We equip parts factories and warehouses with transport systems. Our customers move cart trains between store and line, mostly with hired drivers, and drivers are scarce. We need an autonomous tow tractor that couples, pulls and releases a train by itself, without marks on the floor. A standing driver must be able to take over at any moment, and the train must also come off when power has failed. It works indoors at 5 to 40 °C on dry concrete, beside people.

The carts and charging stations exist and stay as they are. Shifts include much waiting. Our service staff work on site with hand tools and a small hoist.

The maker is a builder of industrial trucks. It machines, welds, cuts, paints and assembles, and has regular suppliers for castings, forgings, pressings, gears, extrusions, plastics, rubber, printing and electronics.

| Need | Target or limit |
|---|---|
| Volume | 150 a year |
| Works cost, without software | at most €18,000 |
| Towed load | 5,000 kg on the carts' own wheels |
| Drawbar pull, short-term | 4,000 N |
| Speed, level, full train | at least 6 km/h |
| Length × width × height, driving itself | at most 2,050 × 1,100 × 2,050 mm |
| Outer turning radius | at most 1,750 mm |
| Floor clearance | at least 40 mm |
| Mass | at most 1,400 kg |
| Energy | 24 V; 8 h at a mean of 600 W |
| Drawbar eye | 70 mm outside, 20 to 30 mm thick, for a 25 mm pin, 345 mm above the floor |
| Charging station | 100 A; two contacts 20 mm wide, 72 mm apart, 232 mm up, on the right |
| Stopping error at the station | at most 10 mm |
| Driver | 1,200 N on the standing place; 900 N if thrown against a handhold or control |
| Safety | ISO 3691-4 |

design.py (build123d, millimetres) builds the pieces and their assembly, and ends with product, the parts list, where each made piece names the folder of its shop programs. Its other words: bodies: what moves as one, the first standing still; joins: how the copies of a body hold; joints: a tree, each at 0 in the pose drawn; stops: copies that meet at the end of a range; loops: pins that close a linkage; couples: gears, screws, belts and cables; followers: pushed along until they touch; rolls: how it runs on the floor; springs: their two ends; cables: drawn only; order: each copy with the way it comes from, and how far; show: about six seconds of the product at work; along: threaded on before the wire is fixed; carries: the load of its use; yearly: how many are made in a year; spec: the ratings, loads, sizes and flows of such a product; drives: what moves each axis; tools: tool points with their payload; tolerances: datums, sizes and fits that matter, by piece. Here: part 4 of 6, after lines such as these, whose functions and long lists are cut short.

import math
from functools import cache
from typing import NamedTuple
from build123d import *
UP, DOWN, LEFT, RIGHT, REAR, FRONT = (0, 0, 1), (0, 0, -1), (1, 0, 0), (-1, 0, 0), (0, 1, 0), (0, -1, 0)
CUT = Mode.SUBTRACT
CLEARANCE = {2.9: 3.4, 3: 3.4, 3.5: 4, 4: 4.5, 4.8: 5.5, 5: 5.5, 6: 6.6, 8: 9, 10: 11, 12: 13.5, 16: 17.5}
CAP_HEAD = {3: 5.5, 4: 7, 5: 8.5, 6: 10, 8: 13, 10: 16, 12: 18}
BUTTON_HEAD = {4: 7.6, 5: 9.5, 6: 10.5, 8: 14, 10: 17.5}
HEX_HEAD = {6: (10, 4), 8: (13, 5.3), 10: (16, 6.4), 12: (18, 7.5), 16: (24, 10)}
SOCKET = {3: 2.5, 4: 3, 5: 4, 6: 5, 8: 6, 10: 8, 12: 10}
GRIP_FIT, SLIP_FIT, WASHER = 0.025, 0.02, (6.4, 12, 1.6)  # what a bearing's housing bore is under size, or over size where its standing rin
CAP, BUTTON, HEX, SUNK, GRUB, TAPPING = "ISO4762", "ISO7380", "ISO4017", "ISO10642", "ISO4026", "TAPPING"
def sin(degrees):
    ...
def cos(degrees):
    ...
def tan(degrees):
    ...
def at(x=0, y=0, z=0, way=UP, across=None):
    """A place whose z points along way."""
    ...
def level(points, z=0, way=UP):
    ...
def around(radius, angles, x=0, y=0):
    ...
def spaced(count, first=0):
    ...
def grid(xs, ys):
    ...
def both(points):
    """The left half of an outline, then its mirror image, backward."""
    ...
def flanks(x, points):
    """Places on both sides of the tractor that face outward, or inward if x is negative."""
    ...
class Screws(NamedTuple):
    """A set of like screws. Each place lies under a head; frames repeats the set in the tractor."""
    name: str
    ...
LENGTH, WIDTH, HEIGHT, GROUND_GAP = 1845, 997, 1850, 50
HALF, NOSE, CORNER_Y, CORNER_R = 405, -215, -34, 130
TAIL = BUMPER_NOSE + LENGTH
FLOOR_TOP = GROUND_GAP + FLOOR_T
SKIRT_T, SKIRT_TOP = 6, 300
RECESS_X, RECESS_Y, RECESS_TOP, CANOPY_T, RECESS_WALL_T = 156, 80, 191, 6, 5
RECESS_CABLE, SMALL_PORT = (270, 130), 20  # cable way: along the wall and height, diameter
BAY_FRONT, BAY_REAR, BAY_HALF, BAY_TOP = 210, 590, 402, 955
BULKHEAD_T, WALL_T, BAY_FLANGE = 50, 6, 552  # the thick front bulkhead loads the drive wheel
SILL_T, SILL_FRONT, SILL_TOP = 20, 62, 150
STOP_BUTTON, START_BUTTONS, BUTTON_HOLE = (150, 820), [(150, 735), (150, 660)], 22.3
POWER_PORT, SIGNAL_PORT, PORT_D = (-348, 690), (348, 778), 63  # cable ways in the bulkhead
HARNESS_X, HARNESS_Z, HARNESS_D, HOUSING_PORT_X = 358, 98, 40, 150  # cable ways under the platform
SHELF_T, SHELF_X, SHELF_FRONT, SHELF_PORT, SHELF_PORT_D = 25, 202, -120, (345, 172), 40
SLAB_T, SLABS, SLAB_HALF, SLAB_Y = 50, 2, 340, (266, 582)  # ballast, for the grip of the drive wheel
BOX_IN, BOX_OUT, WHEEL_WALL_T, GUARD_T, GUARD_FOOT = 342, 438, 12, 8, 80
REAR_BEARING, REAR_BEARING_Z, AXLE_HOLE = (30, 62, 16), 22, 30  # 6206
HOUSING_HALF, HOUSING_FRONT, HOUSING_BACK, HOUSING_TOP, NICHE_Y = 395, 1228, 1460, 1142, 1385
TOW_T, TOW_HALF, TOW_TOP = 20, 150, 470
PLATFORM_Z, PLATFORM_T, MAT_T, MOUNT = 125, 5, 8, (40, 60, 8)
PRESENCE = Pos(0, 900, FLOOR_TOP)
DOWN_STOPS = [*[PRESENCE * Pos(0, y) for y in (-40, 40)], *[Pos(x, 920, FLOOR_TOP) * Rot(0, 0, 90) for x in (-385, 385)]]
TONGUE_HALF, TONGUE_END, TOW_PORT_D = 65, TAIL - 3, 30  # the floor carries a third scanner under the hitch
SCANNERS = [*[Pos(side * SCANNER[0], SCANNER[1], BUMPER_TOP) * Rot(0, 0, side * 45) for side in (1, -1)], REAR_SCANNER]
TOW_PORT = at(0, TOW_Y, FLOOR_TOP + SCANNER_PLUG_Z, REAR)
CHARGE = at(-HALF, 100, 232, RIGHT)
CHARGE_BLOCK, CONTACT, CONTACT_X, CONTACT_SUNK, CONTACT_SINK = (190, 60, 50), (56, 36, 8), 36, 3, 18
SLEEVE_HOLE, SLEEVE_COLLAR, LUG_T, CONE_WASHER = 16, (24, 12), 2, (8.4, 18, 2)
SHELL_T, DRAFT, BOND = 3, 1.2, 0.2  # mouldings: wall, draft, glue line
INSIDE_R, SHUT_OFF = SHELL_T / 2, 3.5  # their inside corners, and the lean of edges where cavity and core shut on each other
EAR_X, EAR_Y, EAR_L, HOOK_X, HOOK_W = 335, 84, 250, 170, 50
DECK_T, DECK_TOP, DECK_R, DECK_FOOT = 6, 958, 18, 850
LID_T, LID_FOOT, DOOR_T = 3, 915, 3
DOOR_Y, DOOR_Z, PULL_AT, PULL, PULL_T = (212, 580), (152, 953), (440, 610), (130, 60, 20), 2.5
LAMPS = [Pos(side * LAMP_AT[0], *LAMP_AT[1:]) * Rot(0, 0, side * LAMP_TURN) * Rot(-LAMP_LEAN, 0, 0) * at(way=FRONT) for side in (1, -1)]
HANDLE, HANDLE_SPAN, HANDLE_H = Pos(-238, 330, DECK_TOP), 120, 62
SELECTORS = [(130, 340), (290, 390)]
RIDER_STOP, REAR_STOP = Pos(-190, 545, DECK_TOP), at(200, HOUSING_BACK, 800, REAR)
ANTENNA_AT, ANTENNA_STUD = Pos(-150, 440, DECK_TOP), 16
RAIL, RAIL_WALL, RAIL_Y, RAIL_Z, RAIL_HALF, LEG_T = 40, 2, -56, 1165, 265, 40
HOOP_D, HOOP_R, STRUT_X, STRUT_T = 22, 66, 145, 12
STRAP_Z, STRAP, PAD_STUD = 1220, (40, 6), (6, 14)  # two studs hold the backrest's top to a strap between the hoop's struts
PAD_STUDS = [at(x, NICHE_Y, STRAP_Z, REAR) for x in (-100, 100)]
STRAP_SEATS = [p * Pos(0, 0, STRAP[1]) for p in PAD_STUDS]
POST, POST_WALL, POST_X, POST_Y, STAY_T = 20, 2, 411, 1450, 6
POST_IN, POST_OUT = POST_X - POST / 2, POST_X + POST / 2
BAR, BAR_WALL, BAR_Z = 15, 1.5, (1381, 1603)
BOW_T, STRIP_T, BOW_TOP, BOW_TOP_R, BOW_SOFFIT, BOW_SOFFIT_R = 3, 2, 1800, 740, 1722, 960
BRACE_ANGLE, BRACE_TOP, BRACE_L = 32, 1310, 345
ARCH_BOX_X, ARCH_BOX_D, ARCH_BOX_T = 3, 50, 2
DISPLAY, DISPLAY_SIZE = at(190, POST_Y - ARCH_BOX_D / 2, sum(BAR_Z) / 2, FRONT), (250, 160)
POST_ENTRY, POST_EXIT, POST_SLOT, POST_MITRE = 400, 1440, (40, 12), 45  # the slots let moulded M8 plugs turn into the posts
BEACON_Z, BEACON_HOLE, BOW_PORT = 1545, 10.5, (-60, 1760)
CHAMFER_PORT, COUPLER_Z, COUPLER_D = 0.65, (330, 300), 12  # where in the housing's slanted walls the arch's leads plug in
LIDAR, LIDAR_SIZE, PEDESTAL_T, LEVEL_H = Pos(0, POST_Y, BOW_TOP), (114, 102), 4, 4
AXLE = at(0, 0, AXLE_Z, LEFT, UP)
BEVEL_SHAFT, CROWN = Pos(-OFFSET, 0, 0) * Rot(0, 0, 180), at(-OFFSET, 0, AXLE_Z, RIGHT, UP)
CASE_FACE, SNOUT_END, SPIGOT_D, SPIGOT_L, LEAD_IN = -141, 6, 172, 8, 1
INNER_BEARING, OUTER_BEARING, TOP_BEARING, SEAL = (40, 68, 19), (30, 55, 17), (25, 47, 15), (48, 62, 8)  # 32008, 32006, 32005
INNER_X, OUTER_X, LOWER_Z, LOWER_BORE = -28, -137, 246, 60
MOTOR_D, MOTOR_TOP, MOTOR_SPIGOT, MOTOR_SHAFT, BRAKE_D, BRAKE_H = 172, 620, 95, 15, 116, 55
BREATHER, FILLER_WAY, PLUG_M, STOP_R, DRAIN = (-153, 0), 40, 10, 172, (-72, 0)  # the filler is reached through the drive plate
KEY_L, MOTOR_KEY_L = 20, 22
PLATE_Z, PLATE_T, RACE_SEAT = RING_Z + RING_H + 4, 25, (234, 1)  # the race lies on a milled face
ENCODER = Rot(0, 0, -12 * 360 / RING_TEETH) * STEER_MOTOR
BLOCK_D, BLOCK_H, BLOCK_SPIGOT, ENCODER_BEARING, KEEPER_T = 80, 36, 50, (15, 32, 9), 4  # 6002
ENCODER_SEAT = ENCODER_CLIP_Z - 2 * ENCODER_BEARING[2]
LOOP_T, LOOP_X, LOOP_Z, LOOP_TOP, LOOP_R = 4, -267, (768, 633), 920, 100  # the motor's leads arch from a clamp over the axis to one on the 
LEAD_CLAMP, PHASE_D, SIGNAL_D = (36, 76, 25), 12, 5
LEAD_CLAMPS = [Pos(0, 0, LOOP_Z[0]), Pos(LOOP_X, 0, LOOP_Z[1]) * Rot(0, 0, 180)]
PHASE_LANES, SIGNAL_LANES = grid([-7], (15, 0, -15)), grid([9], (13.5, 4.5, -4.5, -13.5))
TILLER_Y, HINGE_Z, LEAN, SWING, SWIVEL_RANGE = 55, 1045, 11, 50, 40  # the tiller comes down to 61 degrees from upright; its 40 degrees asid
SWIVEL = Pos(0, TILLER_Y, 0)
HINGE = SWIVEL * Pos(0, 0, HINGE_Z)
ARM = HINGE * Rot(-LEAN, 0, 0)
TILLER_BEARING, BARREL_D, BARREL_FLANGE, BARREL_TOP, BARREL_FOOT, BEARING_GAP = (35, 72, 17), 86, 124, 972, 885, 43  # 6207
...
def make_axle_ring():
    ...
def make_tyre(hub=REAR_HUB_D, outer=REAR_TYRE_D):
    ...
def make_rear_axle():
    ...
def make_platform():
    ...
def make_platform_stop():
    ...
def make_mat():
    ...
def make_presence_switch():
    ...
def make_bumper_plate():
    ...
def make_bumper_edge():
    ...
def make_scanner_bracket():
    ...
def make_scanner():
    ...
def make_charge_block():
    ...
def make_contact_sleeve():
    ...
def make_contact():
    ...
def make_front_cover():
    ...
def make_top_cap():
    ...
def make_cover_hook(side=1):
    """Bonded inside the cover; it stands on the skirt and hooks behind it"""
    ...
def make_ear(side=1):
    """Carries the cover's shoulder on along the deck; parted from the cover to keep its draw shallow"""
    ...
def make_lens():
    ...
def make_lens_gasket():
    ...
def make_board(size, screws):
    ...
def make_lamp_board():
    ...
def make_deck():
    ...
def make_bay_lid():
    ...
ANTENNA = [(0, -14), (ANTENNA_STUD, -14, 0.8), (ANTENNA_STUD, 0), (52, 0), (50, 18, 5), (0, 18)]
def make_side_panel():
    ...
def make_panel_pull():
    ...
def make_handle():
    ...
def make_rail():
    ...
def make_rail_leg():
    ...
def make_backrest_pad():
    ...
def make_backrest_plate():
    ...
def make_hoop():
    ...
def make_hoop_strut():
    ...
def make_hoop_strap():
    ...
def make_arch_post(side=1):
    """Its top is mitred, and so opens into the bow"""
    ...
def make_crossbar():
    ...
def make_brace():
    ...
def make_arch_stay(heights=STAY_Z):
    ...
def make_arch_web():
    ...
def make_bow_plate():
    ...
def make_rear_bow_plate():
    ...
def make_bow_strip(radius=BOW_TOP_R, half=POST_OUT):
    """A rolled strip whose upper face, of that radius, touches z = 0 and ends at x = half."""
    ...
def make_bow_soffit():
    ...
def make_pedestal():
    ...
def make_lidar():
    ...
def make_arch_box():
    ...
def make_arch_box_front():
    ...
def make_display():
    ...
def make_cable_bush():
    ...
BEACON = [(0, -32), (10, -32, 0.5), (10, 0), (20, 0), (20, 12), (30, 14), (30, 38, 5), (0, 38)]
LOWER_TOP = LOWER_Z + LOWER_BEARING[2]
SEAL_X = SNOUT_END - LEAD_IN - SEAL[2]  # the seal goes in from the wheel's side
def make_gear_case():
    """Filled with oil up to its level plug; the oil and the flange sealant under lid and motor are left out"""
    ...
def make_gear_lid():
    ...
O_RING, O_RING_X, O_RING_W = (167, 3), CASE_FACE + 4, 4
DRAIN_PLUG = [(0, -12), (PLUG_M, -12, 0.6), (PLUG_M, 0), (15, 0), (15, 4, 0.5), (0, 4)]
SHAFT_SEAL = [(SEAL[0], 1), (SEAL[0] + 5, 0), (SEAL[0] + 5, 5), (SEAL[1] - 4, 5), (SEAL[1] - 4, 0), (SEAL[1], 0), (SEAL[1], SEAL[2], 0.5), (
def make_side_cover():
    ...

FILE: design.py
def make_gas_cylinder():
    eye, half = at(0, 0, GAS_L, LEFT), ARM_W / 2 - ARM_WALL - SLEEVE_L
    with BuildPart() as part:
        turned([(8.1, 130), (18, 130, 1), (18, GAS_L - 16, 2), (7, GAS_L - 16), (7, GAS_L - 5), (0, GAS_L - 5), (0, GAS_L - 22), (15, GAS_L - 22), (15, 145), (8.1, 145)])
        post([eye], 15, -half, half)
        bore([eye], 8.1, -half, half)
    return part.part


SHROUD_BOSSES = [Pos(0, 0, HINGE_Z) * place for place in SHROUD_SCREWS.places[:2]]


def shroud_body(wall):
    """The left half of the shroud as a solid, less a skin of that thickness."""
    (foot, reach, *_), (top, *_) = SHROUD_ROWS[0], SHROUD_ROWS[-1]
    slope = (reach + 5) * tan(DRAFT)
    with BuildPart() as part:
        for z, half, front, rear, r in SHROUD_ROWS:
            with BuildSketch(Plane.XY.offset(z)):
                lean = half * tan(DRAFT)
                outline([(0, front + wall), (half - wall, front + wall + lean, r - wall), (half - wall, rear - wall - lean, r - wall), (0, rear - wall)])
        loft()
        prism([(-1, foot + 0.5), (reach + 5, foot + 0.5 + slope), (reach + 5, top - 0.5 - wall - slope), (-1, top - 0.5 - wall)], -WIDTH, WIDTH, Plane.XZ, Mode.INTERSECT)
    return part.part


def shroud_gap():
    """Where the arm swings."""
    with BuildPart() as part:
        extrude(Plane.YZ * face_of(limits(-41, 90, HINGE_Z - 43.5, HINGE_Z + 60, 6.5)), EAR_OUT + 1, dir=LEFT, taper=SHUT_OFF)
    return part.part


def make_shroud(side=1):
    with BuildPart() as room:
        add([shroud_body(SHELL_T), shroud_gap()])
        drafted(SHROUD_BOSSES, 16.5, -SHELL_T, 30, CUT)
    with BuildPart() as part:
        add(shroud_body(0))
        add(room.part, mode=CUT)
        drafted(SHROUD_BOSSES, 11.5, 0, 30, CUT)
        bore(SHROUD_BOSSES, CLEARANCE[SHROUD_SCREWS.m], 0, -SHELL_T)
        if side < 0:
            mirror(about=Plane.YZ, mode=Mode.REPLACE)
    return part.part


def seam(z):
    """Where the head's two shells meet at that height."""
    return min(GRIP_Y, NECK_SEAM + max(z - NECK_FOOT, 0) * (GRIP_Y - NECK_SEAM) / (NECK_TOP - NECK_FOOT))


def beside_seam(way):
    """All that lies behind the seam (way 1) or in front of it (-1), and the seam's gap."""
    low, high, gap = HEAD_FOOT - 60, HEAD_TOP + 60, way * 0.15
    with BuildPart() as part:
        prism([*[(seam(z) - gap, z) for z in (low, NECK_FOOT, NECK_TOP, high)], (way * HALF, high), (way * HALF, low)], -HALF, HALF, Plane.YZ)
    return part.part


def head_body(way, wall):
    """The rear (way 1) or the front (-1) of the head with its grips as a solid, less a skin of that thickness; it runs on past the seam."""
    rows, far, slope = HEAD_REAR if way > 0 else HEAD_FACE, GRIP_Y - way * 150, tan(DRAFT)
    with BuildPart() as grip:
        path = Plane.XZ.offset(-GRIP_Y) * line_of(GRIP_PATH, False)
        with BuildSketch(Plane(path @ 0, z_dir=path % 0, x_dir=(0, 1, 1))):
            Circle(GRIP_D / 2 - wall)
        sweep(path=path)
    with BuildPart() as wing:
        with BuildSketch(Plane.XZ.offset(-GRIP_Y)):
            outline(WING)
            offset(amount=-wall, kind=Kind.INTERSECTION)
        extrude(amount=WING_T / 2 - wall, both=True)
        fillet(wing.edges().filter_by(Plane.XZ), WING_T / 2 - 1.5 - wall)
    sections = []
    for before, (z, y, r), after in zip([rows[0], *rows], rows, [*rows[1:], rows[-1]]):
        lean = 0 if y == HEAD_BACK else math.atan2(after[1] - before[1], after[0] - before[0])
        face, level = y - way * wall * math.cos(lean), z + way * wall * math.sin(lean)
        half = HEAD_HALF - HEAD_FLANK * wall - (GRIP_Y - seam(z)) * slope
        sections.append(Pos(0, 0, level) * face_of(both([(half - way * (far - seam(z)) * slope, far), (half - way * (face - seam(z)) * slope, face, r - wall)])))
    with BuildPart() as part:
        for k in (0, 2, 4):  # neck, knee, body
            loft(sections[k:k + 3])
        foot, top, back = HEAD_FOOT, HEAD_TOP - wall, HEAD_BACK + 1
        prism([(-70, foot + (NECK_SEAM + 70) * tan(SHUT_OFF)), (NECK_SEAM, foot), (back, foot + (back - NECK_SEAM) * tan(SHUT_OFF)), (back, top - (back - GRIP_Y) * slope), (GRIP_Y, top), (-70, top - (GRIP_Y + 70) * slope)],
              -HALF, HALF, Plane.YZ, Mode.INTERSECT)
        if wall == SHELL_T:
            fillet([e for face in part.faces().sort_by(Axis.Z)[-2:] for e in face.edges() if way * (e.center().Y - GRIP_Y) > 1], INSIDE_R)
        for piece in (wing.part, grip.part, grip.part.mirror(Plane.YZ)):
            add(piece)
        if not wall:  # the roots of the grips
            fillet([e for e in part.edges() if abs(abs((e @ 0.5).X) - HEAD_HALF) < 1 and abs((e @ 0.5).Y - GRIP_Y) < GRIP_D / 2 + 0.5 and NECK_FOOT + 15 < (e @ 0.5).Z < THROTTLE.position.Z], INSIDE_R)
    return part.part


def head_notches(mode):
    """For the throttle's shaft and the belly switch's wires; the mould's plugs for them end in cones, which shut off at an angle."""
    turned([(0, -THUMB_X - 2), (THROTTLE_HOLE, -THUMB_X), (THROTTLE_HOLE, THUMB_X), (0, THUMB_X + 2)], [THROTTLE * at(way=LEFT)], mode)
    turned([(0, -2 * SHELL_T), (10, -2 * SHELL_T), (10, 2), (0, 4)], [BELLY], mode)


def make_head_front():
    with BuildPart() as room:
        add(head_body(-1, SHELL_T))
        with BuildPart(mode=Mode.PRIVATE) as bosses:
            drafted(HEAD_SCREWS.places, 16, -SHELL_T, SHELL_T / 2)  # the neck lies on the arm with four pads and a rib between each pair
            for z in HEAD_ROWS:
                prism([(-ARM_D / 2 - 0.5, z - 0.9), (-ARM_D / 2 - 0.5, z + 0.9), (-ARM_D / 2 - 5, z + 1), (-ARM_D / 2 - 5, z - 1)], -HEAD_SCREW_X, HEAD_SCREW_X, Plane.YZ)
            drafted(NECK_SCREWS.places, TIP_BOSS, -NECK_SCREWS.grip, -ARM_D)
            for side in (-1, 1):
                with BuildSketch(at(0, TIP_RIB_Y, TIP_ROW + side * TIP_RIB_PITCH / 2, FRONT)):
                    Rectangle(2 * HEAD_HALF, TIP_RIB_T)
                extrude(amount=TIP_RIB_Y + ARM_D / 2, taper=-RIB_DRAFT)
            drafted(SHELL_SCREWS.places, 7.8, -3, -20)
            drafted(BELLY_SCREWS.places, 7.2, -13.5, -4)
        add(bosses.part, mode=CUT)
        fillet(room.edges(Select.NEW), INSIDE_R / 2)
    with BuildPart() as part:
        add(head_body(-1, 0))
        add(room.part, mode=CUT)
        add(beside_seam(1), mode=CUT)
        head_notches(CUT)
        post(SHELL_SCREWS.places, 6, -SHELL_SCREWS.grip, -4)
        drafted(BELLY_SCREWS.places, 7.2, -BELLY_SCREWS.grip, -7.5)
        pilot(BELLY_SCREWS)
        turned([(0, 0), (TIP_PILOT, 0), (TIP_PILOT - 2 * TIP_CORE * tan(RIB_DRAFT), -TIP_CORE), (0, -TIP_CORE)], [p * Pos(0, 0, -NECK_SCREWS.grip) for p in NECK_SCREWS.places], CUT)
        pilot(SHELL_SCREWS)
        pilot(SHELL_SCREWS._replace(places=[p for p in SHELL_SCREWS.places if p.position.Z > WING[-1][1]]), GRIP_D / 2 + 1)  # cores the grips' taller bosses
        drafted(HEAD_SCREWS.places, 10.5, 0, 8, CUT)
        clear(HEAD_SCREWS)
    return part.part


def make_head_back():
    board = TILLER_BOARD_SCREWS.within(TILLER_BOARD)
    with BuildPart() as room:
        add(head_body(1, SHELL_T))
        with BuildPart(mode=Mode.PRIVATE) as bosses:
            drafted(SHELL_SCREWS.places, 12.5, -6, 12)
            for screws in (board, THROTTLE_SCREWS):
                drafted(screws.places, 2 * screws.m + 0.5, -screws.grip, -screws.grip - 20)
        add(bosses.part, mode=CUT)
        fillet(room.edges(Select.NEW), INSIDE_R / 2)
    with BuildPart() as part:
        add(head_body(1, 0))
        add(room.part, mode=CUT)
        add(beside_seam(-1), mode=CUT)
        head_notches(CUT)
        drafted(SHELL_SCREWS.places, 7.6, 0, 12, CUT)
        for place in SHELL_SCREWS.places:
            more = GRIP_PLAY * (abs(place.position.X) > WING[1][0])
            bore([place], 6.3 + more, -SHELL_SCREWS.grip, -4)  # takes the front shell's boss
            bore([place], CLEARANCE[SHELL_SCREWS.m] + more, 0, -SHELL_SCREWS.grip)
        bore([HORN_BUTTON], BUTTON_HOLE, 0, -SHELL_T)
        for screws in (board, THROTTLE_SCREWS):
            pilot(screws, screws.grip + HEAD_BACK - BOSS_Y - SHELL_T)
    return part.part


def make_throttle():
    foot = BOSS_Y - GRIP_Y
    with BuildPart() as part:
        block(-18, 18, -foot, foot, -14, 14, 3)
        block(-31, 31, foot - THROTTLE_SCREWS.grip, foot, -7, 7)
        turned([(0, -18), (16.2, -18), (16.2, -6.2), (22.4, -6.2), (22.4, 6.2), (16.2, 6.2), (16.2, 18), (0, 18)], [at(way=LEFT)], CUT)
        clear(THROTTLE_SCREWS.within(THROTTLE.inverse()))
    return part.part


def square(side, x0, x1, mode=Mode.ADD):
    prism(limits(-side / 2, side / 2, -side / 2, side / 2), x0, x1, Plane.YZ, mode)


def make_throttle_rotor():
    with BuildPart() as part:
        turned([(0, -18), (16, -18), (16, -6), (22, -6), (22, 6), (16, 6), (16, 18), (0, 18)], [at(way=LEFT)])
        square(THROTTLE_SQUARE + 0.1, -18, 18, CUT)
    return part.part


def make_throttle_shaft():
    half = THUMB_X + THUMB_W - THUMB_SCREWS.grip
    with BuildPart() as part:
        square(THROTTLE_SQUARE, -half, half)
        tap(THUMB_SCREWS)
    return part.part


def make_thumb_lever():
    inner, socket = Plane.YZ.offset(THUMB_X), THROTTLE_SQUARE + 0.7
    with BuildPart() as room:
        with BuildSketch(inner):
            outline(THUMB)
            offset(amount=-SHELL_T)
            RectangleRounded(socket + 4, socket + 4, 2.5, mode=CUT)
        extrude(amount=THUMB_W - SHELL_T, taper=DRAFT / 2)
        fillet(room.faces().sort_by(Axis.X)[-1].edges(), INSIDE_R)
    with BuildPart() as part:
        extrude(inner * face_of(THUMB), THUMB_W, dir=LEFT, taper=DRAFT / 2)
        fillet(part.faces().sort_by(Axis.X)[-1].edges(), SHELL_T)
        add(room.part, mode=CUT)
        extrude(inner * face_of(centred(socket, socket)), THUMB_W - THUMB_SCREWS.grip, dir=LEFT, taper=DRAFT / 2, mode=CUT)
        clear(THUMB_SCREWS)
    return part.part


def make_belly_switch():
    with BuildPart() as part:
        prism([(25, 0), (25, 16, 10), (-39, 16, 16), (-57, -40, 2), (-51.2, -40), (-39, 0)], -34, 34, Plane.YZ)
        prism(both([(34, -45), (34, 16, 12)]), -30, 60, Plane.XZ, Mode.INTERSECT)
        screws = BELLY_SCREWS.within(BELLY.inverse())
        bore(screws.places, 8, 0, 6)
        bore(screws.places, 8, -screws.grip, -8)
        clear(screws)
    return part.part


def make_tiller_board():
    return make_board(TILLER_BOARD_SIZE, TILLER_BOARD_SCREWS)


# ================================================================ hitch
HITCH_PIN = [(0, PIN_TIP), (HITCH_PIN_D, PIN_TIP, 5), (HITCH_PIN_D, COLLAR_Z), (44, COLLAR_Z, 0.5), (44, COLLAR_Z + COLLAR_T, 0.5), (20, COLLAR_Z + COLLAR_T), (20, PIN_TOP, 1), (0, PIN_TOP)]
LATCH_GROOVE = (LATCH_NECK, LATCH_Z - LATCH_D / 2 - 1.5, LATCH_Z + LATCH_D / 2 + 1.5)
CATCH_GROOVE = (CATCH_NECK, LATCH_GROOVE[1] - LIFT - 2, LATCH_GROOVE[2] - LIFT)
LEVER_POST = [(CLEARANCE[LEVER_SCREW.m], POST_FOOT), (20, POST_FOOT, 0.5), (20, 0, 0.5), (LEVER_HOLE - 0.1, 0), (LEVER_HOLE - 0.1, POST_END, 0.3), (CLEARANCE[LEVER_SCREW.m], POST_END)]
JAW_ROOT = HOUSING_BACK + HITCH_T - HITCH_Y
JAW = both([(JAW_HALF, JAW_ROOT), (JAW_HALF, JAW_R, JAW_R)])
ROD_END = Screws("Release rod", CAP, ROD_D, ROD_IN, 0, level([(0, 0)], PIN_TOP))
KNOB_IN = 16
KNOB = [(ROD_D, 0), (20, 0), (18, 14), (40, 24, 3), (40, 36, 5), (0, 38), (0, KNOB_IN + 2), (ROD_D, KNOB_IN + 2)]


def make_hitch_plate():
    with BuildPart() as part:
        with BuildSketch(Plane.XZ.offset(-HOUSING_BACK)):
            outline(limits(-HITCH_HALF, HITCH_HALF, HITCH_Z - 80, HITCH_Z + 80, 12))
            circles([(0, DRAWBAR.position.Z)], SENSOR_D)
        extrude(amount=-HITCH_T)
        clear(HITCH_BOLTS)
    return part.part


def make_hitch_jaw():
    with BuildPart() as part:
        with BuildSketch():
            outline(JAW)
        extrude(amount=JAW_T / 2, both=True)
        chamfer(part.edges().group_by(Axis.Z)[-1].sort_by(Axis.Y)[1:], JAW_BEVEL)
        Hole(HITCH_BORE / 2)
    return part.part


def make_hitch_guide():
    """One half of the V between the jaws."""
    def flank_at(x):
        return x, (x * cos(VEE) - EYE_D / 2 - 0.5) / sin(VEE)

    with BuildPart() as part:
        with BuildSketch():
            outline([(VEE_GAP, JAW_ROOT), (HITCH_HALF - 6, JAW_ROOT), (*flank_at(HITCH_HALF - 6), 5), flank_at(VEE_GAP)])
        extrude(amount=JAW_GAP / 2, both=True)
    return part.part


def make_hitch_pin():
    with BuildPart() as part:
        turned(HITCH_PIN)
        for neck, low, high in (LATCH_GROOVE, CATCH_GROOVE):
            turned(ring(neck, 30, high - low), [Pos(0, 0, low)], CUT)
        tap(ROD_END)
    return part.part


def make_lift_fork():
    with BuildPart() as part:
        with BuildSketch(Plane.XY.offset(FORK_Z)):
            outline([(-25, -25, 24), (20, -25, 40), (ACTUATOR_X + 15, -13, 11), (ACTUATOR_X + 15, 13, 11), (20, 25, 40), (-25, 25, 24)])
            Circle(HITCH_BORE / 2 + 1, mode=CUT)
        extrude(amount=FORK_T)
        clear(FORK_SCREW.within(Pos(ACTUATOR_X, 0, COLLAR_Z)))
    return part.part


def make_rod_guide():
    wall = HOUSING_BACK - HITCH_Y
    with BuildPart() as part:
        folded([(wall, 54), (wall, 0), (20, 0)], GUIDE_T, -30, 30, plane=Plane.YZ)
        bore(HERE, ROD_D + 2, 0, GUIDE_T)
        clear(GUIDE_SCREWS)
    return part.part


def make_release_rod():
    with BuildPart() as part:
        post(HERE, ROD_D, PIN_TOP - ROD_IN, KNOB_Z + KNOB_IN)
    return part.part


def make_hitch_spring():
    return plain(ring(SPRING_D - 2 * SPRING_WIRE, SPRING_D, SPRING_L))


def make_actuator():
    wall = HOUSING_BACK - HITCH_Y
    with BuildPart() as part:
        block(-27, 27, wall, wall + 8, 96, 392)
        block(-14, 14, wall + 8, 0, 123, 363)
        turned([(0, 118), (36, 118, 2), (36, 268), (46, 273), (46, ACTUATOR_TOP, 3), (0, ACTUATOR_TOP)])
        bore(HERE, 20.2, 118, 165 + LIFT)
        clear(ACTUATOR_SCREWS)
    return part.part


def make_actuator_rod():
    with BuildPart() as part:
        turned([(0, 0), (20, 0, 0.5), (20, 163), (0, 163)])
        tap(FORK_SCREW)
    return part.part


def make_hitch_lock():
    wall, (x0, x1) = HOUSING_BACK - HITCH_Y, LATCH_X
    with BuildPart() as part:
        block(x0, x1, wall, wall + LATCH_FOOT, -32, 32)
        block(x0, x1, wall + LATCH_FOOT, 18, -16, 16, 2)
        bore([at(way=LEFT)], LATCH_D + 0.1, x0, x1)
        bore([at(way=LEFT)], 20.2, x1 - 32.2 - LATCH_STROKE, x1 - 11.8)
        clear(LATCH_SCREWS)
    return part.part


def make_lock_bolt():
    """The hand lever bears on its collar."""
    x1, tip, (d, t) = LATCH_X[1], -LATCH_NECK / 2 - 0.5, BOLT_COLLAR
    with BuildPart() as part:
        turned([(0, COLLAR_X - t), (d, COLLAR_X - t, 1), (d, COLLAR_X), (LATCH_D, COLLAR_X), (LATCH_D, x1 - 32), (20, x1 - 32), (20, x1 - 12), (LATCH_D, x1 - 12), (LATCH_D, tip, 0.5), (0, tip)], [at(way=LEFT)])
    return part.part


def make_lock_lever():
    """Its toe lies behind the bolt's collar, its handle a thumb's reach from the release knob."""
    toe, hub = LATCH_Z - 4, LEVER_X - COLLAR_X
    with BuildPart() as part:
        with BuildSketch(Plane.XZ.offset(-LEVER_Y)):
            outline([(COLLAR_X, toe, 4), (COLLAR_X + 10, toe, 4), (LEVER_X + hub, LEVER_Z), (LEVER_X + 19, LEVER_TOP, 9), (LEVER_X - 1, LEVER_TOP, 9), (COLLAR_X, LEVER_Z)])
            circles([(LEVER_X, LEVER_Z)], LEVER_HOLE)
        extrude(amount=-LEVER_T)
    return part.part


def make_lever_post():
    return plain(LEVER_POST)


def make_hitch_hood():
    with BuildPart() as part:
        folded(both([(HOOD_FLANGE, HOUSING_BACK), (HOOD_HALF - HOOD_T, HOUSING_BACK), (HOOD_HALF - HOOD_T, TAIL - HOOD_T)])[::-1], HOOD_T, *HOOD_Z)
        clear(HOOD_SCREWS)
    return part.part


DRAWBAR_SENSOR = [(0, -45), (10, -45), (10, -34), (SENSOR_D, -34), (SENSOR_D, -1, 0.5), (0, -1)]


# ================================================================ battery and electrics
def make_battery_case():
    with BuildPart() as part:
        folded(both([(PACK_W / 2, PACK_H), (PACK_W / 2, 0)])[::-1], PACK_T, -PACK_HALF, PACK_HALF, PACK_R, Plane.YZ)
        clear(LOCK_SCREWS)
        clear(BRIDGE_SCREWS)
        for screws in (CLAMP_SCREWS.within(*CLAMPS), PACK_LID_SCREWS):
            tap(screws, PACK_T)
    return part.part


def make_battery_end():
    with BuildPart() as part:
        with BuildSketch(Plane.YZ):
            outline(both([(PACK_W / 2 - PACK_T, PACK_TOP - PACK_LID_T), (PACK_W / 2 - PACK_T, PACK_T, PACK_R + 1)]))
        extrude(amount=PACK_T / 2, both=True)
    return part.part


def make_battery_lead_end():
    with BuildPart() as part:
        add(make_battery_end())
        for places, d in ((GLANDS, GLAND_D + 0.5), ([DATA_PORT], COUPLER_D)):
            bore([Pos(PACK_END - PACK_T / 2) * p for p in places], d, 0, -PACK_T)
    return part.part


def make_battery_bridge():
    half, (foot, top) = PACK_W / 2 - PACK_T, BRIDGE_Z
    with BuildPart() as part:
        folded(both([(half, foot), (half, top)]), BRIDGE_T, -BRIDGE_HALF, BRIDGE_HALF, plane=Plane.YZ)
        for screws in (BRIDGE_SCREWS, MANAGER_SCREWS):
            tap(screws, BRIDGE_T)
    return part.part


def make_battery_lid():
    with BuildPart() as part:
        folded(both([(PACK_W / 2 + PACK_LID_T, PACK_H - 34), (PACK_W / 2 + PACK_LID_T, PACK_TOP)]), PACK_LID_T, -PACK_END - 4, PACK_END + 4, plane=Plane.YZ)
        clear(PACK_LID_SCREWS)
    return part.part


CELL_POLES = POLE_SCREWS._replace(places=level([(0, -POLE_Y), (0, POLE_Y)], CELL[2] + POLE_H + POLE_GRIP))


def make_cell():
    t, w, h = CELL
    with BuildPart() as part:
        block(-t / 2, t / 2, -w / 2, w / 2, 0, h, 3)
        post(CELL_POLES.places, 18, -POLE_GRIP, -POLE_GRIP - POLE_H)
        tap(CELL_POLES)
    return part.part


def make_busbar():
    with BuildPart() as part:
        with BuildSketch():
            RectangleRounded(CELL_PITCH + 2 * BAR_END, BAR_W, 5)
            circles([(-CELL_PITCH / 2, 0), (CELL_PITCH / 2, 0)], CLEARANCE[POLE_SCREWS.m])
        extrude(amount=BUSBAR_T)
    return part.part


def stepped_bar(seats, riser):
    """A copper bar along x over these seats, whose last lies higher or lower than its first; it steps at x = riser."""
    first, last = sorted((seats[0].position, seats[-1].position), key=lambda p: p.X)
    path = [(first.X - BAR_END, first.Z), (riser, first.Z), (riser, last.Z), (last.X + BAR_END, last.Z)]
    folded(path, BUSBAR_T, -first.Y - BAR_W / 2, -first.Y + BAR_W / 2, 2 * BUSBAR_T, Plane.XZ)


def stud_slots(seats):
    """Slotted along the bar, so that it strains no terminal."""
    for place in seats:
        with BuildSketch(Plane(place)) as oblong:
            SlotCenterToCenter(2, CLEARANCE[STUD_D])
        extrude(oblong.sketch, BUSBAR_T, mode=CUT)


def make_pole_link():
    """From the last cell straight up to the pack's fuse."""
    with BuildPart() as part:
        stepped_bar([END_POLES[1], PACK_STUDS[0]], BRIDGE_HALF + 18)
        bore(END_POLES[1:], CLEARANCE[POLE_SCREWS.m], 0, BUSBAR_T)
        stud_slots(PACK_STUDS[:1])
    return part.part


def make_manager_link():
    start, end = [p.position for p in PACK_STUDS[1:3]]
    with BuildPart() as part:
        block(end.X - BAR_END, start.X + BAR_END, start.Y - BAR_W / 2, start.Y + BAR_W / 2, start.Z, start.Z + BUSBAR_T, 5)
        stud_slots(PACK_STUDS[1:3])
    return part.part


def make_fuse_link():
    """From the main fuse over the auxiliary fuse to the contactor."""
    with BuildPart() as part:
        stepped_bar(PANEL_STUDS, sum(p.position.X for p in PANEL_STUDS[1:]) / 2)
        stud_slots(PANEL_STUDS)
    return part.part


def make_gland():
    with BuildPart() as part:
        turned([(0, -PACK_T - 8), (GLAND_D, -PACK_T - 8, 0.8), (GLAND_D, GLAND_L, 3), (0, GLAND_L)])
        hexagon(30, 0, 5)
        hexagon(30, 10, 22)
        bore(HERE, 13, -PACK_T - 8, GLAND_L)
    return part.part


def make_cable_lug(m):
    with BuildPart() as part:
        block(-10, 10, -10, 18, 0, LUG_T, 4)
        post([at(0, 0, LUG_AXIS, REAR)], 14, 14, LUG_REACH)
        bore(HERE, m + 0.4, 0, LUG_T)
    return part.part


def make_separator():
    """Keeps a cell's live can off its neighbour or the clamp; it is threaded on the tie rods."""
    with BuildPart() as part:
        with BuildSketch():
            RectangleRounded(CELL[2], 2 * CLAMP_HALF, 3)
            circles([(PACK_T + z - CELL_Z - CELL[2] / 2, y) for y, z in TIES], CLEARANCE[TIE_M])
        extrude(amount=LINER_T / 2, both=True)
    return part.part


def make_cell_liner():
    with BuildPart() as part:
        with BuildSketch():
            RectangleRounded(2 * STACK_HALF, LINER_W, 3)
        extrude(amount=LINER_T / 2, both=True)
    return part.part

def make_cell_clamp():
    """The rods draw it against the stack; its slots let the foot be screwed down wherever it then stands."""
    with BuildPart() as part:
        folded([(0, CELL[2] - 10), (0, 0), (55, 0)], CLAMP_T, -CLAMP_HALF, CLAMP_HALF, plane=Plane.XZ)
        bore([at(0, y, z, LEFT) for y, z in TIES], CLEARANCE[TIE_M], 0, CLAMP_T)
        with BuildSketch():
            with Locations(*[(p.position.X, p.position.Y) for p in CLAMP_SCREWS.places]):
                SlotCenterToCenter(CLAMP_SET, CLEARANCE[CLAMP_SCREWS.m])
        extrude(amount=CLAMP_T, mode=CUT)
    return part.part


def make_battery_plug():
    """A mated pair of 350 A two-pole plugs: the tractor's is screwed down, the battery's hangs on its leads."""
    l, w, h = PLUG_SIZE
    with BuildPart() as part:
        block(0.5, l / 2, -w / 2, w / 2, 0, h, 3)
        block(-l / 2, -0.5, -w / 2, w / 2, 0, h, 3)
        block(-2, 2, 3 - w / 2, w / 2 - 3, 3, h - 3)
        clear(PLUG_SCREWS)
    return part.part


def make_controller_plate():
    with BuildPart() as part:
        with BuildSketch():
            outline(limits(-PANEL_HALF, PANEL_HALF, *PANEL_Z, 10))
        extrude(amount=-PANEL_T)
        clear(PANEL_SCREWS)
        for screws in (INVERTER_SCREWS, CONTACTOR_SCREWS, FUSE_SCREWS, STEER_DRIVE_SCREWS):
            tap(screws, PANEL_T)
        bore(STANDOFFS, STANDOFF[2], 0, -PANEL_T)
    return part.part


def make_cable_guide():
    """Stands on the right shelf, and carries the fixed clamp of the motor's leads."""
    (t, w, h), z = LEAD_CLAMP, LOOP_Z[1]
    with BuildPart() as part:
        folded([(LOOP_X - 66, PLATE_Z), (LOOP_X - t / 2, PLATE_Z), (LOOP_X - t / 2, z + h / 2)], LOOP_T, -w / 2, w / 2, plane=Plane.XZ)
        clear(LOOP_SCREWS)
        tap(LEAD_SCREWS.within(LEAD_CLAMPS[1]), LOOP_T)
    return part.part


def make_motor_bracket():
    """Holds the leads' other clamp over the steering axis, so that it only turns, and the terminals take no strain."""
    (t, w, h), z, x = LEAD_CLAMP, LOOP_Z[0], BRAKE_D / 2 + 2
    with BuildPart() as part:
        folded([(t / 2, z + h / 2), (t / 2, z - 36), (x, z - 36 - x + t / 2), (x, MOTOR_TOP), (MOTOR_D / 2, MOTOR_TOP)], LOOP_T, -w / 2, w / 2, plane=Plane.XZ)
        clear(MAST_SCREWS)
        tap(LEAD_SCREWS.within(LEAD_CLAMPS[0]), LOOP_T)
    return part.part


def make_lead_clamp():
    """Split along both rows of holes; its parts are drawn as one"""
    t, w, h = LEAD_CLAMP
    with BuildPart() as part:
        block(-t / 2, t / 2, -w / 2, w / 2, -h / 2, h / 2, 3)
        bore(level(PHASE_LANES), PHASE_D, -h, h)
        bore(level(SIGNAL_LANES), SIGNAL_D, -h, h)
        clear(LEAD_SCREWS)
    return part.part


def make_interface_board():
    return make_board(IO_BOARD_SIZE, IO_BOARD_SCREWS)


def make_tray_shelf():
    y0, y1, z = BAY_FRONT + BULKHEAD_T, BAY_REAR - WALL_T, TRAY_SHELF_Z
    with BuildPart() as part:
        folded([(y0, z + 46), (y0, z), (y1, z), (y1, z + 46)], TRAY_SHELF_T, -TRAY_SIZE[0] / 2 - 5, TRAY_SIZE[0] / 2 + 5, plane=Plane.YZ)
        clear(SHELF_SCREWS)
        bore(DAMPERS, CLEARANCE[DAMPER[2]], 0, -TRAY_SHELF_T)
    return part.part


def make_computer_tray():
    with BuildPart() as part:
        with BuildSketch():
            RectangleRounded(*TRAY_SIZE, 8)
        extrude(amount=-TRAY_T)
        clear(TRAY_SCREWS)
        tap(UNIT_SCREWS, TRAY_T)
    return part.part


def make_unit(unit, studs=(), plugs=(), fins=0):
    """studs: (x, y) of terminal studs on top; plugs: (x, y, width, length) of keyed sockets on top."""
    w, l = unit.w / 2, unit.l / 2 - 3.5 * unit.m
    with BuildPart() as part:
        block(-w, w, -unit.l / 2, unit.l / 2, 0, unit.foot, 4)
        block(-w, w, -l, l, unit.foot, unit.h, 5)
        if fins:
            with BuildSketch(Plane.XY.offset(unit.h)):
                with Locations((-20, 0)):
                    with GridLocations(10, 0, fins, 1):
                        Rectangle(5, unit.l, mode=Mode.ADD)
            extrude(amount=-10, mode=CUT)
        if studs:
            post(level(studs, unit.h), 20, 0, STUD_SEAT)
            post(level(studs, unit.h), STUD_D, STUD_SEAT, STUD_H)
        for x, y, a, b in plugs:
            block(x - a / 2, x + a / 2, y - b / 2, y + b / 2, unit.h, unit.h + 12, 2)
        bore(unit.screws, CLEARANCE[unit.m], 0, -unit.foot)
    return part.part


INVERTER_STUDS = {"B-": (-50, 55), "B+": (-15, 55), "U": (50, 10), "V": (50, -22), "W": (50, -54)}
STEER_STUDS, DIODE_STUDS = [(-25, 42), (25, 42)], [(14, -25), (14, 25)]
SOCKETS = {
    "inverter": [(-35, -40, 28, 62)], "contactor": [(0, -22, 24, 12)], "steering": [(-28, -40, 22, 24), (0, -40, 18, 24), (28, -40, 18, 24), (-20, 0, 18, 18), (20, 0, 18, 18)],
    "computer": [*[(62, y, 18, 22) for y in (-75, -25, 25, 75)], (62, 0, 9, 9)], "safety": [(x, y, 18, 14) for x, y in grid((-44, -15, 15, 44), (-33, -11, 11, 33))],
    "converter": [(-40, 0, 18, 30), (40, 0, 18, 30)], "switch": [(x, y, 16, 16) for x, y in grid((-22, 22), (-26, 0, 26))], "gyro": [(0, 0, 14, 14)],
    "manager": [(-70, 30, 26, 12), (-30, 30, 12, 12)],
}


def make_fan():
    with BuildPart() as part:
        block(-60, 60, -60, 60, 0, 38, 6)
        bore(HERE, 114, 0, 38)
        post(HERE, 46, 2, 36)
        with BuildSketch(Plane.XY.offset(33)):
            with PolarLocations(0, 2, 45, 180):
                Rectangle(118, 6)
            for r in (32, 41, 50):
                add(Circle(r + 1, mode=Mode.PRIVATE) - Circle(r - 1, mode=Mode.PRIVATE))
        extrude(amount=3)
        with Locations(*[Rot(0, 0, a) * Pos(38, 0, 17) * Rot(35, 0, 0) for a in spaced(7)]):
            Box(32, 24, 1.5)
        tap(FAN_SCREWS)
    return part.part


def make_horn():
    with BuildPart() as part:
        block(-12, 36, 0, 67, 0, 3, 4)
        turned([(0, 0), (50, 0), (50, 22), (80, 26), (80, 36), (60, 44), (0, 46)])
        clear(HORN_SCREW)
    return part.part


# ================================================================ standard parts
def hexagon(flats, z0, z1, mode=Mode.ADD):
    prism(around(flats / 2 / cos(30), spaced(6)), z0, z1, mode=mode)


@cache
def make_screw(kind, m, length):
    shank = [(0, -length), (m, -length, 0.1 * min(m, 6))]
    with BuildPart() as part:
        if kind == HEX:
            turned([*shank, (m, 0), (0, 0)])
            hexagon(HEX_HEAD[m][0], 0, HEX_HEAD[m][1])
        elif kind == CAP:
            turned([*shank, (m, 0), (CAP_HEAD[m], 0), (CAP_HEAD[m], m, 0.1 * m), (0, m)])
            hexagon(SOCKET[m], 0.45 * m, m, CUT)
        elif kind == BUTTON:
            d, k = BUTTON_HEAD[m], 0.55 * m
            turned([*shank, (m, 0), (d, 0), (d, 0.15 * k), (0.9 * d, 0.4 * k), (0.7 * d, 0.75 * k), (0.45 * d, k), (0, k)])
            hexagon(0.62 * m, 0.3 * k, k, CUT)
        elif kind == GRUB:
            turned([*shank, (m, 0), (0, 0)])
            hexagon(m / 2, -m / 2, 0, CUT)
        elif kind == SUNK:
            turned([*shank, (m, -0.62 * m), (2.24 * m, 0), (0, 0)])
            hexagon(0.62 * m, -0.4 * m, 0, CUT)
        else:
            turned([(0, -length), (0.2 * m, -length), (m, 0.8 * m - length), (m, 0), (1.9 * m, 0), (1.9 * m, 0.48 * m), (1.25 * m, 0.83 * m), (0, 0.83 * m)])
    return part.part


def fitted(screws):
    return [place * make_screw(screws.kind, screws.m, screws.length) for place in screws.fitted.places]


def make_nut(m, flats, h):
    with BuildPart() as part:
        hexagon(flats, 0, h)
        bore(HERE, m, 0, h)
    return part.part


def make_lock_nut():
    with BuildPart() as part:
        add(make_nut(6, 10, 5.2))
        turned([(6, 5.2), (9.4, 5.2), (8, 7), (6, 7)])
    return part.part


def make_dome_nut():
    with BuildPart() as part:
        hexagon(10, 0, 4.8)
        turned([(0, 4.8), (9.5, 4.8), (9.5, 7.2), (8.2, 9.6), (4.8, 11.4), (0, 12)])
        bore(HERE, 6, 0, 9)
    return part.part


def make_weld_stud(m, length, flange=7.5, flange_t=0.8):
    return plain([(0, 0), (flange, 0), (flange, flange_t), (m, flange_t), (m, length, 0.1 * m), (0, length)])


def make_key(shaft, length=KEY_L):
    with BuildPart() as part:
        key_seat(shaft, 0, length, Mode.ADD)
    return part.part


def make_clip(groove, outer, t, gap):
    with BuildPart() as part:
        turned(ring(groove, outer, t))
        block(0, outer, -gap / 2, gap / 2, 0, t, mode=CUT)
    return part.part


def make_dowel(d, length):
    return plain([(0, 0), (d, 0, d / 10), (d, length, d / 10), (0, length)])


def make_bearing(size, tapered=False, edge=0):
    """Inner and outer ring. A tapered bearing's cone has its large end at z = 0; edge is the chamfer of the bore."""
    d, outer, h = size
    low, high = [d + share * (outer - d) for share in ((0.8, 0.5) if tapered else (0.32, 0.32))]
    first, last = [(d, z, edge) if edge else (d, z) for z in (0, h)]
    return plain([first, (low, 0), (high, h), last]), plain([(low + 0.2, 0), (outer, 0, 0.3), (outer, h, 0.3), (high + 0.2, h)])


def make_spacer(d, h, m):
    """A rubber mount or a standoff: a stud below, a thread above."""
    stud = min(1.5 * m + 1.5, 12)
    return plain([(0, -stud), (m, -stud, 0.1 * m), (m, 0), (d, 0), (d, h), (m, h), (m, h - stud - 1), (0, h - stud - 1)])


def make_button(head, height):
    """A 22 mm panel switch with its contact block; the panel's face is z = 0."""
    waist = [(29, 6), (20, 6), (20, height - 12), (head, height - 12)] if head > 29 else [(29, 6), (head, 6)]
    return plain([(0, -42), (20, -42), (20, -16), (22, -16), (22, 0), (29, 0), *waist, (head, height, min(3, height / 8)), (0, height)])


def make_grommet(hole, wall):
    return plain([(hole - 6, -wall - 2), (hole + 3, -wall - 2), (hole + 3, -wall), (hole, -wall), (hole, 0), (hole + 8, 0), (hole + 8, 3), (hole - 6, 3)])


def make_o_ring(d, cord):
    with BuildPart() as part:
        Torus((d + cord) / 2, cord / 2)
    return part.part


# ================================================================ where the small parts go
FLIP = Rot(180, 0, 0)
OVER = Rot(0, 180, 0)
FRONT_SLABS = [Pos(0, 0, PLATE_Z - SHELF_T - (k + 0.5) * SLAB_T) * turn for turn, count in ((Location(), 3), (OVER, 2)) for k in range(count)]  # from the shelf down; the charging lugs go in under the right ones
STOP_BUTTONS = [*flanks(HALF, [STOP_BUTTON]), RIDER_STOP, REAR_STOP]
GREEN_BUTTONS = [at(HALF, y, z, LEFT) for y, z in START_BUTTONS]
BUTTON_NUTS = [*[(p, SKIRT_T) for p in STOP_BUTTONS[:2] + GREEN_BUTTONS], *[(p, LID_T) for p in level(SELECTORS, DECK_TOP)], (ARM * HORN_BUTTON, SHELL_T), (RIDER_STOP, LID_T), (REAR_STOP, WALL_T)]
GAS_PINS = [(HINGE * at(EAR_OUT, *GAS_FOOT, LEFT), 2 * EAR_OUT), (ARM * at(ARM_W / 2, 0, GAS_TOP, LEFT), ARM_W)]
PULLS = [at(side * HALF, *PULL_AT, (side, 0, 0)) for side in (1, -1)]
BEACON_AT = at(POST_OUT, POST_Y, BEACON_Z, LEFT)
CABLE_BUSHES = [at(POST_IN, POST_Y, POST_ENTRY, RIGHT), at(-POST_IN, POST_Y, POST_ENTRY, LEFT), at(POST_IN - ARCH_BOX_T, POST_Y, POST_EXIT, RIGHT)]
BOW_GROMMET = at(BOW_PORT[0], POST_Y + POST / 2 + BOW_T, BOW_PORT[1], REAR)
GROMMETS = [at(x, BAY_FRONT, z, FRONT) for x, z in (POWER_PORT, SIGNAL_PORT)]
HARNESS_GROMMETS = [at(HARNESS_X, BAY_REAR, HARNESS_Z, REAR), at(HOUSING_PORT_X, NICHE_Y, HARNESS_Z, FRONT)]
RECESS_PORT = RECESS_PLANE.from_local_coords(RECESS_CABLE)
RECESS_PORTS = [at(side * RECESS_PORT.X, RECESS_PORT.Y, RECESS_PORT.Z, (side * RECESS_WAY.Y, -RECESS_WAY.X, 0)) for side in (1, -1)]
BUSBARS = [Pos((CELL_AT[k] + CELL_AT[k + 1]) / 2, POLE_Y * (-1) ** k, POLE_TOP) for k in range(CELLS - 1)]
SEPARATORS = [at(CELL_PITCH * (k - CELLS / 2), 0, CELL_Z + CELL[2] / 2, LEFT, UP) for k in range(CELLS + 1)]
TIE_RODS = [at(TIE_L / 2, y, PACK_T + z, LEFT) for y, z in TIES]
TIE_NUTS = flanks(STACK_HALF + CLAMP_T, [(y, PACK_T + z) for y, z in TIES])
CONTACTS = [CHARGE * Pos(x, 0) for x in (-CONTACT_X, CONTACT_X)]
CHARGE_LUGS = [p * Pos(0, 0, -SLEEVE_COLLAR[1]) * FLIP for p in CONTACTS]
STUD_JOINTS = [*CHARGE_LUGS, *[BATTERY * p for p in PACK_STUDS], *[PANEL * p for p in PANEL_STUDS]]
SEAT_IN, SEAT_OUT = REAR_BEARING_Z, -REAR_SEAT
REAR_BEARINGS = [wheel * Pos(0, 0, z) for wheel in REAR_WHEELS for z in (SEAT_IN, SEAT_OUT)]
TILLER_BEARINGS = [SWIVEL * Pos(0, 0, z) for z in (LOWER_SEAT, BARREL_TOP - TILLER_BEARING[2])]
ENCODER_BEARINGS = [ENCODER * Pos(0, 0, ENCODER_SEAT + k * ENCODER_BEARING[2]) for k in (0, 1)]
OUTER_TAPER, LOWER_TAPER = AXLE * Pos(0, 0, OUTER_X) * FLIP, BEVEL_SHAFT * Pos(0, 0, LOWER_TOP) * FLIP
ACROSS = at(way=LEFT)

if __name__ == "__main__":
    rear_inner, rear_outer = make_bearing(REAR_BEARING)
    tiller_inner, tiller_outer = make_bearing(TILLER_BEARING, edge=1.1)
    encoder_inner, encoder_outer = make_bearing(ENCODER_BEARING)
    big_cone, big_cup = make_bearing(INNER_BEARING, True)
    small_cone, small_cup = make_bearing(OUTER_BEARING, True)
    top_cone, top_cup = make_bearing(TOP_BEARING, True)

    def copies(piece, places):
        return [place * piece for place in places]

    def pair(piece, x, y=0, z=0):
        return copies(piece, [Pos(x, y, z), Pos(-x, y, z)])

    assembly = Compound(children=[
        make_floor(),  # Floor-1
        make_bulkhead(),  # Front bulkhead-1
        make_rear_bulkhead(),  # Rear bulkhead-1
        make_skirt(),  # Skirt-1
        make_recess_wall(),  # Left recess wall-1
        make_recess_wall(-1),  # Right recess wall-1
        *copies(make_canopy(), [Pos(0, 0, RECESS_TOP - CANOPY_T / 2) * turn for turn in (Location(), OVER)]),  # Canopy
        make_cheek(),  # Left cheek-1
        make_cheek(-1),  # Right cheek-1
        make_shelf(),  # Left shelf-1
        make_shelf(-1),  # Right shelf-1
        *copies(make_front_slab(), FRONT_SLABS),  # Front slab
        *pair(make_sill(), HALF + SILL_T / 2),  # Sill
        *pair(make_wheel_wall(), BOX_IN - WHEEL_WALL_T / 2),  # Wheel wall
        *pair(make_fender(), (BOX_IN + BOX_OUT) / 2),  # Fender
        *pair(make_guard(), BOX_OUT + GUARD_T / 2),  # Wheel guard
        make_tow_plate(),  # Tow plate-1
        *copies(make_platform_stop(), DOWN_STOPS),  # Platform stop
        make_housing_front(),  # Housing front-1
        make_housing_back(),  # Housing back-1
        make_housing_roof(),  # Housing roof-1
        make_hatch(),  # Hatch-1
        *copies(make_ballast(), [Pos(0, 0, FLOOR_TOP + k * SLAB_T) for k in range(SLABS)]),  # Ballast slab
        *copies(plain(ring(*SLAB_WASHER)), [p * Pos(0, 0, -SLAB_WASHER[2]) for p in SLAB_BOLTS.places]),  # Ballast washer
        *copies(make_grommet(PORT_D, BULKHEAD_T), GROMMETS),  # Bulkhead grommet
        *copies(make_grommet(HARNESS_D, WALL_T), HARNESS_GROMMETS),  # Harness grommet
        *copies(make_grommet(SMALL_PORT, WALL_T), HOUSING_PORTS),  # Small grommet
        *copies(make_grommet(SMALL_PORT, RECESS_WALL_T), RECESS_PORTS),  # Recess grommet
        *copies(make_grommet(SHELF_PORT_D, SHELF_T), level(both([SHELF_PORT]), PLATE_Z)),  # Shelf grommet
        TOW_PORT * make_grommet(TOW_PORT_D, TOW_T),  # Tow plate grommet-1
        *copies(plain(COUPLER), [*COUPLERS, BATTERY * DATA_PORT]),  # Coupler

        *copies(make_rear_hub(), REAR_WHEELS),  # Rear hub
        *copies(make_tyre(), REAR_WHEELS),  # Rear tyre
        *copies(rear_inner, REAR_BEARINGS),  # Rear bearing inner
        *copies(rear_outer, REAR_BEARINGS),  # Rear bearing outer
        *copies(make_axle_spacer(), [w * Pos(0, 0, -REAR_BEARING_Z) for w in REAR_WHEELS]),  # Axle spacer
        *copies(make_axle_ring(), [w * turn * Pos(0, 0, REAR_SEAT) for w in REAR_WHEELS for turn in (Location(), FLIP)]),  # Axle ring
        *copies(make_rear_axle(), REAR_WHEELS),  # Rear axle
        *copies(make_spacer(*MOUNT), MOUNTS),  # Platform mount
        PRESENCE * make_presence_switch(),  # Presence switch-1
        make_platform(),  # Platform-1
        make_mat(),  # Mat-1

        make_bumper_plate(),  # Bumper plate-1
        make_bumper_edge(),  # Bumper edge-1
        *copies(make_scanner_bracket(), SCANNERS),  # Scanner bracket
        *copies(make_scanner(), SCANNERS),  # Safety scanner
        *copies(plain(ring(*WASHER)), CHARGE_SCREWS.under_washers.fitted.places + CAP_SCREWS.under_washers.places + STRAP_SEATS),  # Washer
        CHARGE * make_charge_block(),  # Charge block-1
        *copies(make_contact(), CONTACT_SCREWS.fitted.places),  # Charge contact
        *copies(make_contact_sleeve(), CONTACTS),  # Contact sleeve
        *copies(make_cable_lug(CONTACT_SCREWS.m), CHARGE_LUGS),  # Charge lug
        *copies(plain(ring(*CONE_WASHER)), [p * Pos(0, 0, LUG_T) for p in STUD_JOINTS]),  # Contact washer
        *copies(make_nut(8, 13, 6.8), [p * Pos(0, 0, LUG_T + CONE_WASHER[2]) for p in STUD_JOINTS]),  # Contact nut

        make_front_cover(),  # Front cover-1
        make_top_cap(),  # Top cap-1
        make_cover_hook(),  # Left cover hook-1
        make_cover_hook(-1),  # Right cover hook-1
        Pos(0, EAR_Y) * make_ear(),  # Left cover ear-1
        Pos(0, EAR_Y) * make_ear(-1),  # Right cover ear-1
        *copies(make_lens(), LAMPS),  # Lens
        *copies(make_lens_gasket(), LAMPS),  # Lens gasket
        *copies(make_lamp_board(), LAMPS),  # Lamp board
        make_deck(),  # Deck-1
        make_bay_lid(),  # Bay lid-1
        HANDLE * make_handle(),  # Lid handle-1
        ANTENNA_AT * plain(ANTENNA),  # Antenna-1
        ANTENNA_AT * Pos(0, 0, -LID_T) * FLIP * make_nut(ANTENNA_STUD, 22, 5),  # Antenna nut-1
        *pair(make_side_panel(), HALF - DOOR_T / 2),  # Side panel
        *copies(make_panel_pull(), PULLS),  # Panel pull
        *copies(make_button(40, 32), STOP_BUTTONS),  # Stop button
        *copies(make_button(24, 12), GREEN_BUTTONS),  # Start button
        *copies(make_button(26, 34), level(SELECTORS, DECK_TOP)),  # Selector switch
        ARM * HORN_BUTTON * make_button(24, 10),  # Horn button-1
        *copies(make_nut(22, 27, 5), [p * Pos(0, 0, -wall) * FLIP for p, wall in BUTTON_NUTS]),  # Button nut
        Pos(0, RAIL_Y, RAIL_Z) * make_rail(),  # Grab rail-1
        *pair(make_rail_leg(), RAIL_HALF + LEG_T / 2),  # Rail leg

        make_backrest_pad(),  # Backrest pad-1
        make_backrest_plate(),  # Backrest plate-1
        make_hoop(),  # Hoop-1
        *pair(make_hoop_strut(), STRUT_X),  # Hoop strut
        make_hoop_strap(),  # Hoop strap-1
        *copies(make_weld_stud(*PAD_STUD), PAD_STUDS),  # Backrest stud
        *copies(make_dome_nut(), [p * Pos(0, 0, WASHER[2]) for p in STRAP_SEATS]),  # Backrest nut
        Pos(POST_X, POST_Y) * make_arch_post(),  # Left arch post-1
        Pos(-POST_X, POST_Y) * make_arch_post(-1),  # Right arch post-1
        *copies(make_crossbar(), [Pos(0, POST_Y, z) for z in BAR_Z]),  # Crossbar
        *copies(make_brace(), [Pos(side * (POST_IN + BAR / 2), POST_Y - POST / 2, BRACE_TOP) * Rot(-BRACE_ANGLE, 0, 0) for side in (1, -1)]),  # Arch brace
        *pair(make_arch_stay(), POST_IN - STAY_T / 2),  # Arch stay
        *pair(make_arch_web(), POST_IN - STAY_T / 2),  # Arch web
        Pos(0, POST_Y - (POST + BOW_T) / 2) * make_bow_plate(),  # Bow plate-1
        Pos(0, POST_Y + (POST + BOW_T) / 2) * make_rear_bow_plate(),  # Rear bow plate-1
        BOW_GROMMET * make_grommet(SMALL_PORT, BOW_T),  # Bow grommet-1
        Pos(0, POST_Y, BOW_TOP) * make_bow_strip(),  # Bow strip-1
        Pos(0, POST_Y, BOW_SOFFIT + STRIP_T) * make_bow_soffit(),  # Bow soffit-1
        LIDAR * make_pedestal(),  # Pedestal-1
        *copies(make_cable_bush(), CABLE_BUSHES),  # Cable bush
        *copies(plain(ring(5.3, 12, LEVEL_H)), [p * Pos(0, 0, -PEDESTAL_T - LEVEL_H) for p in LEVEL_SCREWS.fitted.places]),  # Levelling pad
        LIDAR * make_lidar(),  # Lidar-1
        make_arch_box(),  # Arch box-1
        make_arch_box_front(),  # Arch box front-1
        DISPLAY * make_display(),  # Display-1
        BEACON_AT * plain(BEACON),  # Warning lamp-1
        BEACON_AT * Pos(0, 0, -POST - ARCH_BOX_T) * FLIP * make_nut(10, 16, 5),  # Lamp nut-1

        make_gear_case(),  # Gear case-1
        make_gear_lid(),  # Gear lid-1

        AXLE * make_side_cover(),  # Side cover-1
        AXLE * Pos(0, 0, O_RING_X) * make_o_ring(*O_RING),  # Cover seal-1
        AXLE * Pos(0, 0, SEAL_X) * plain(SHAFT_SEAL),  # Shaft seal-1
        AXLE * Pos(*DRAIN, CASE_FACE - 10) * FLIP * plain(DRAIN_PLUG),  # Drain plug-1
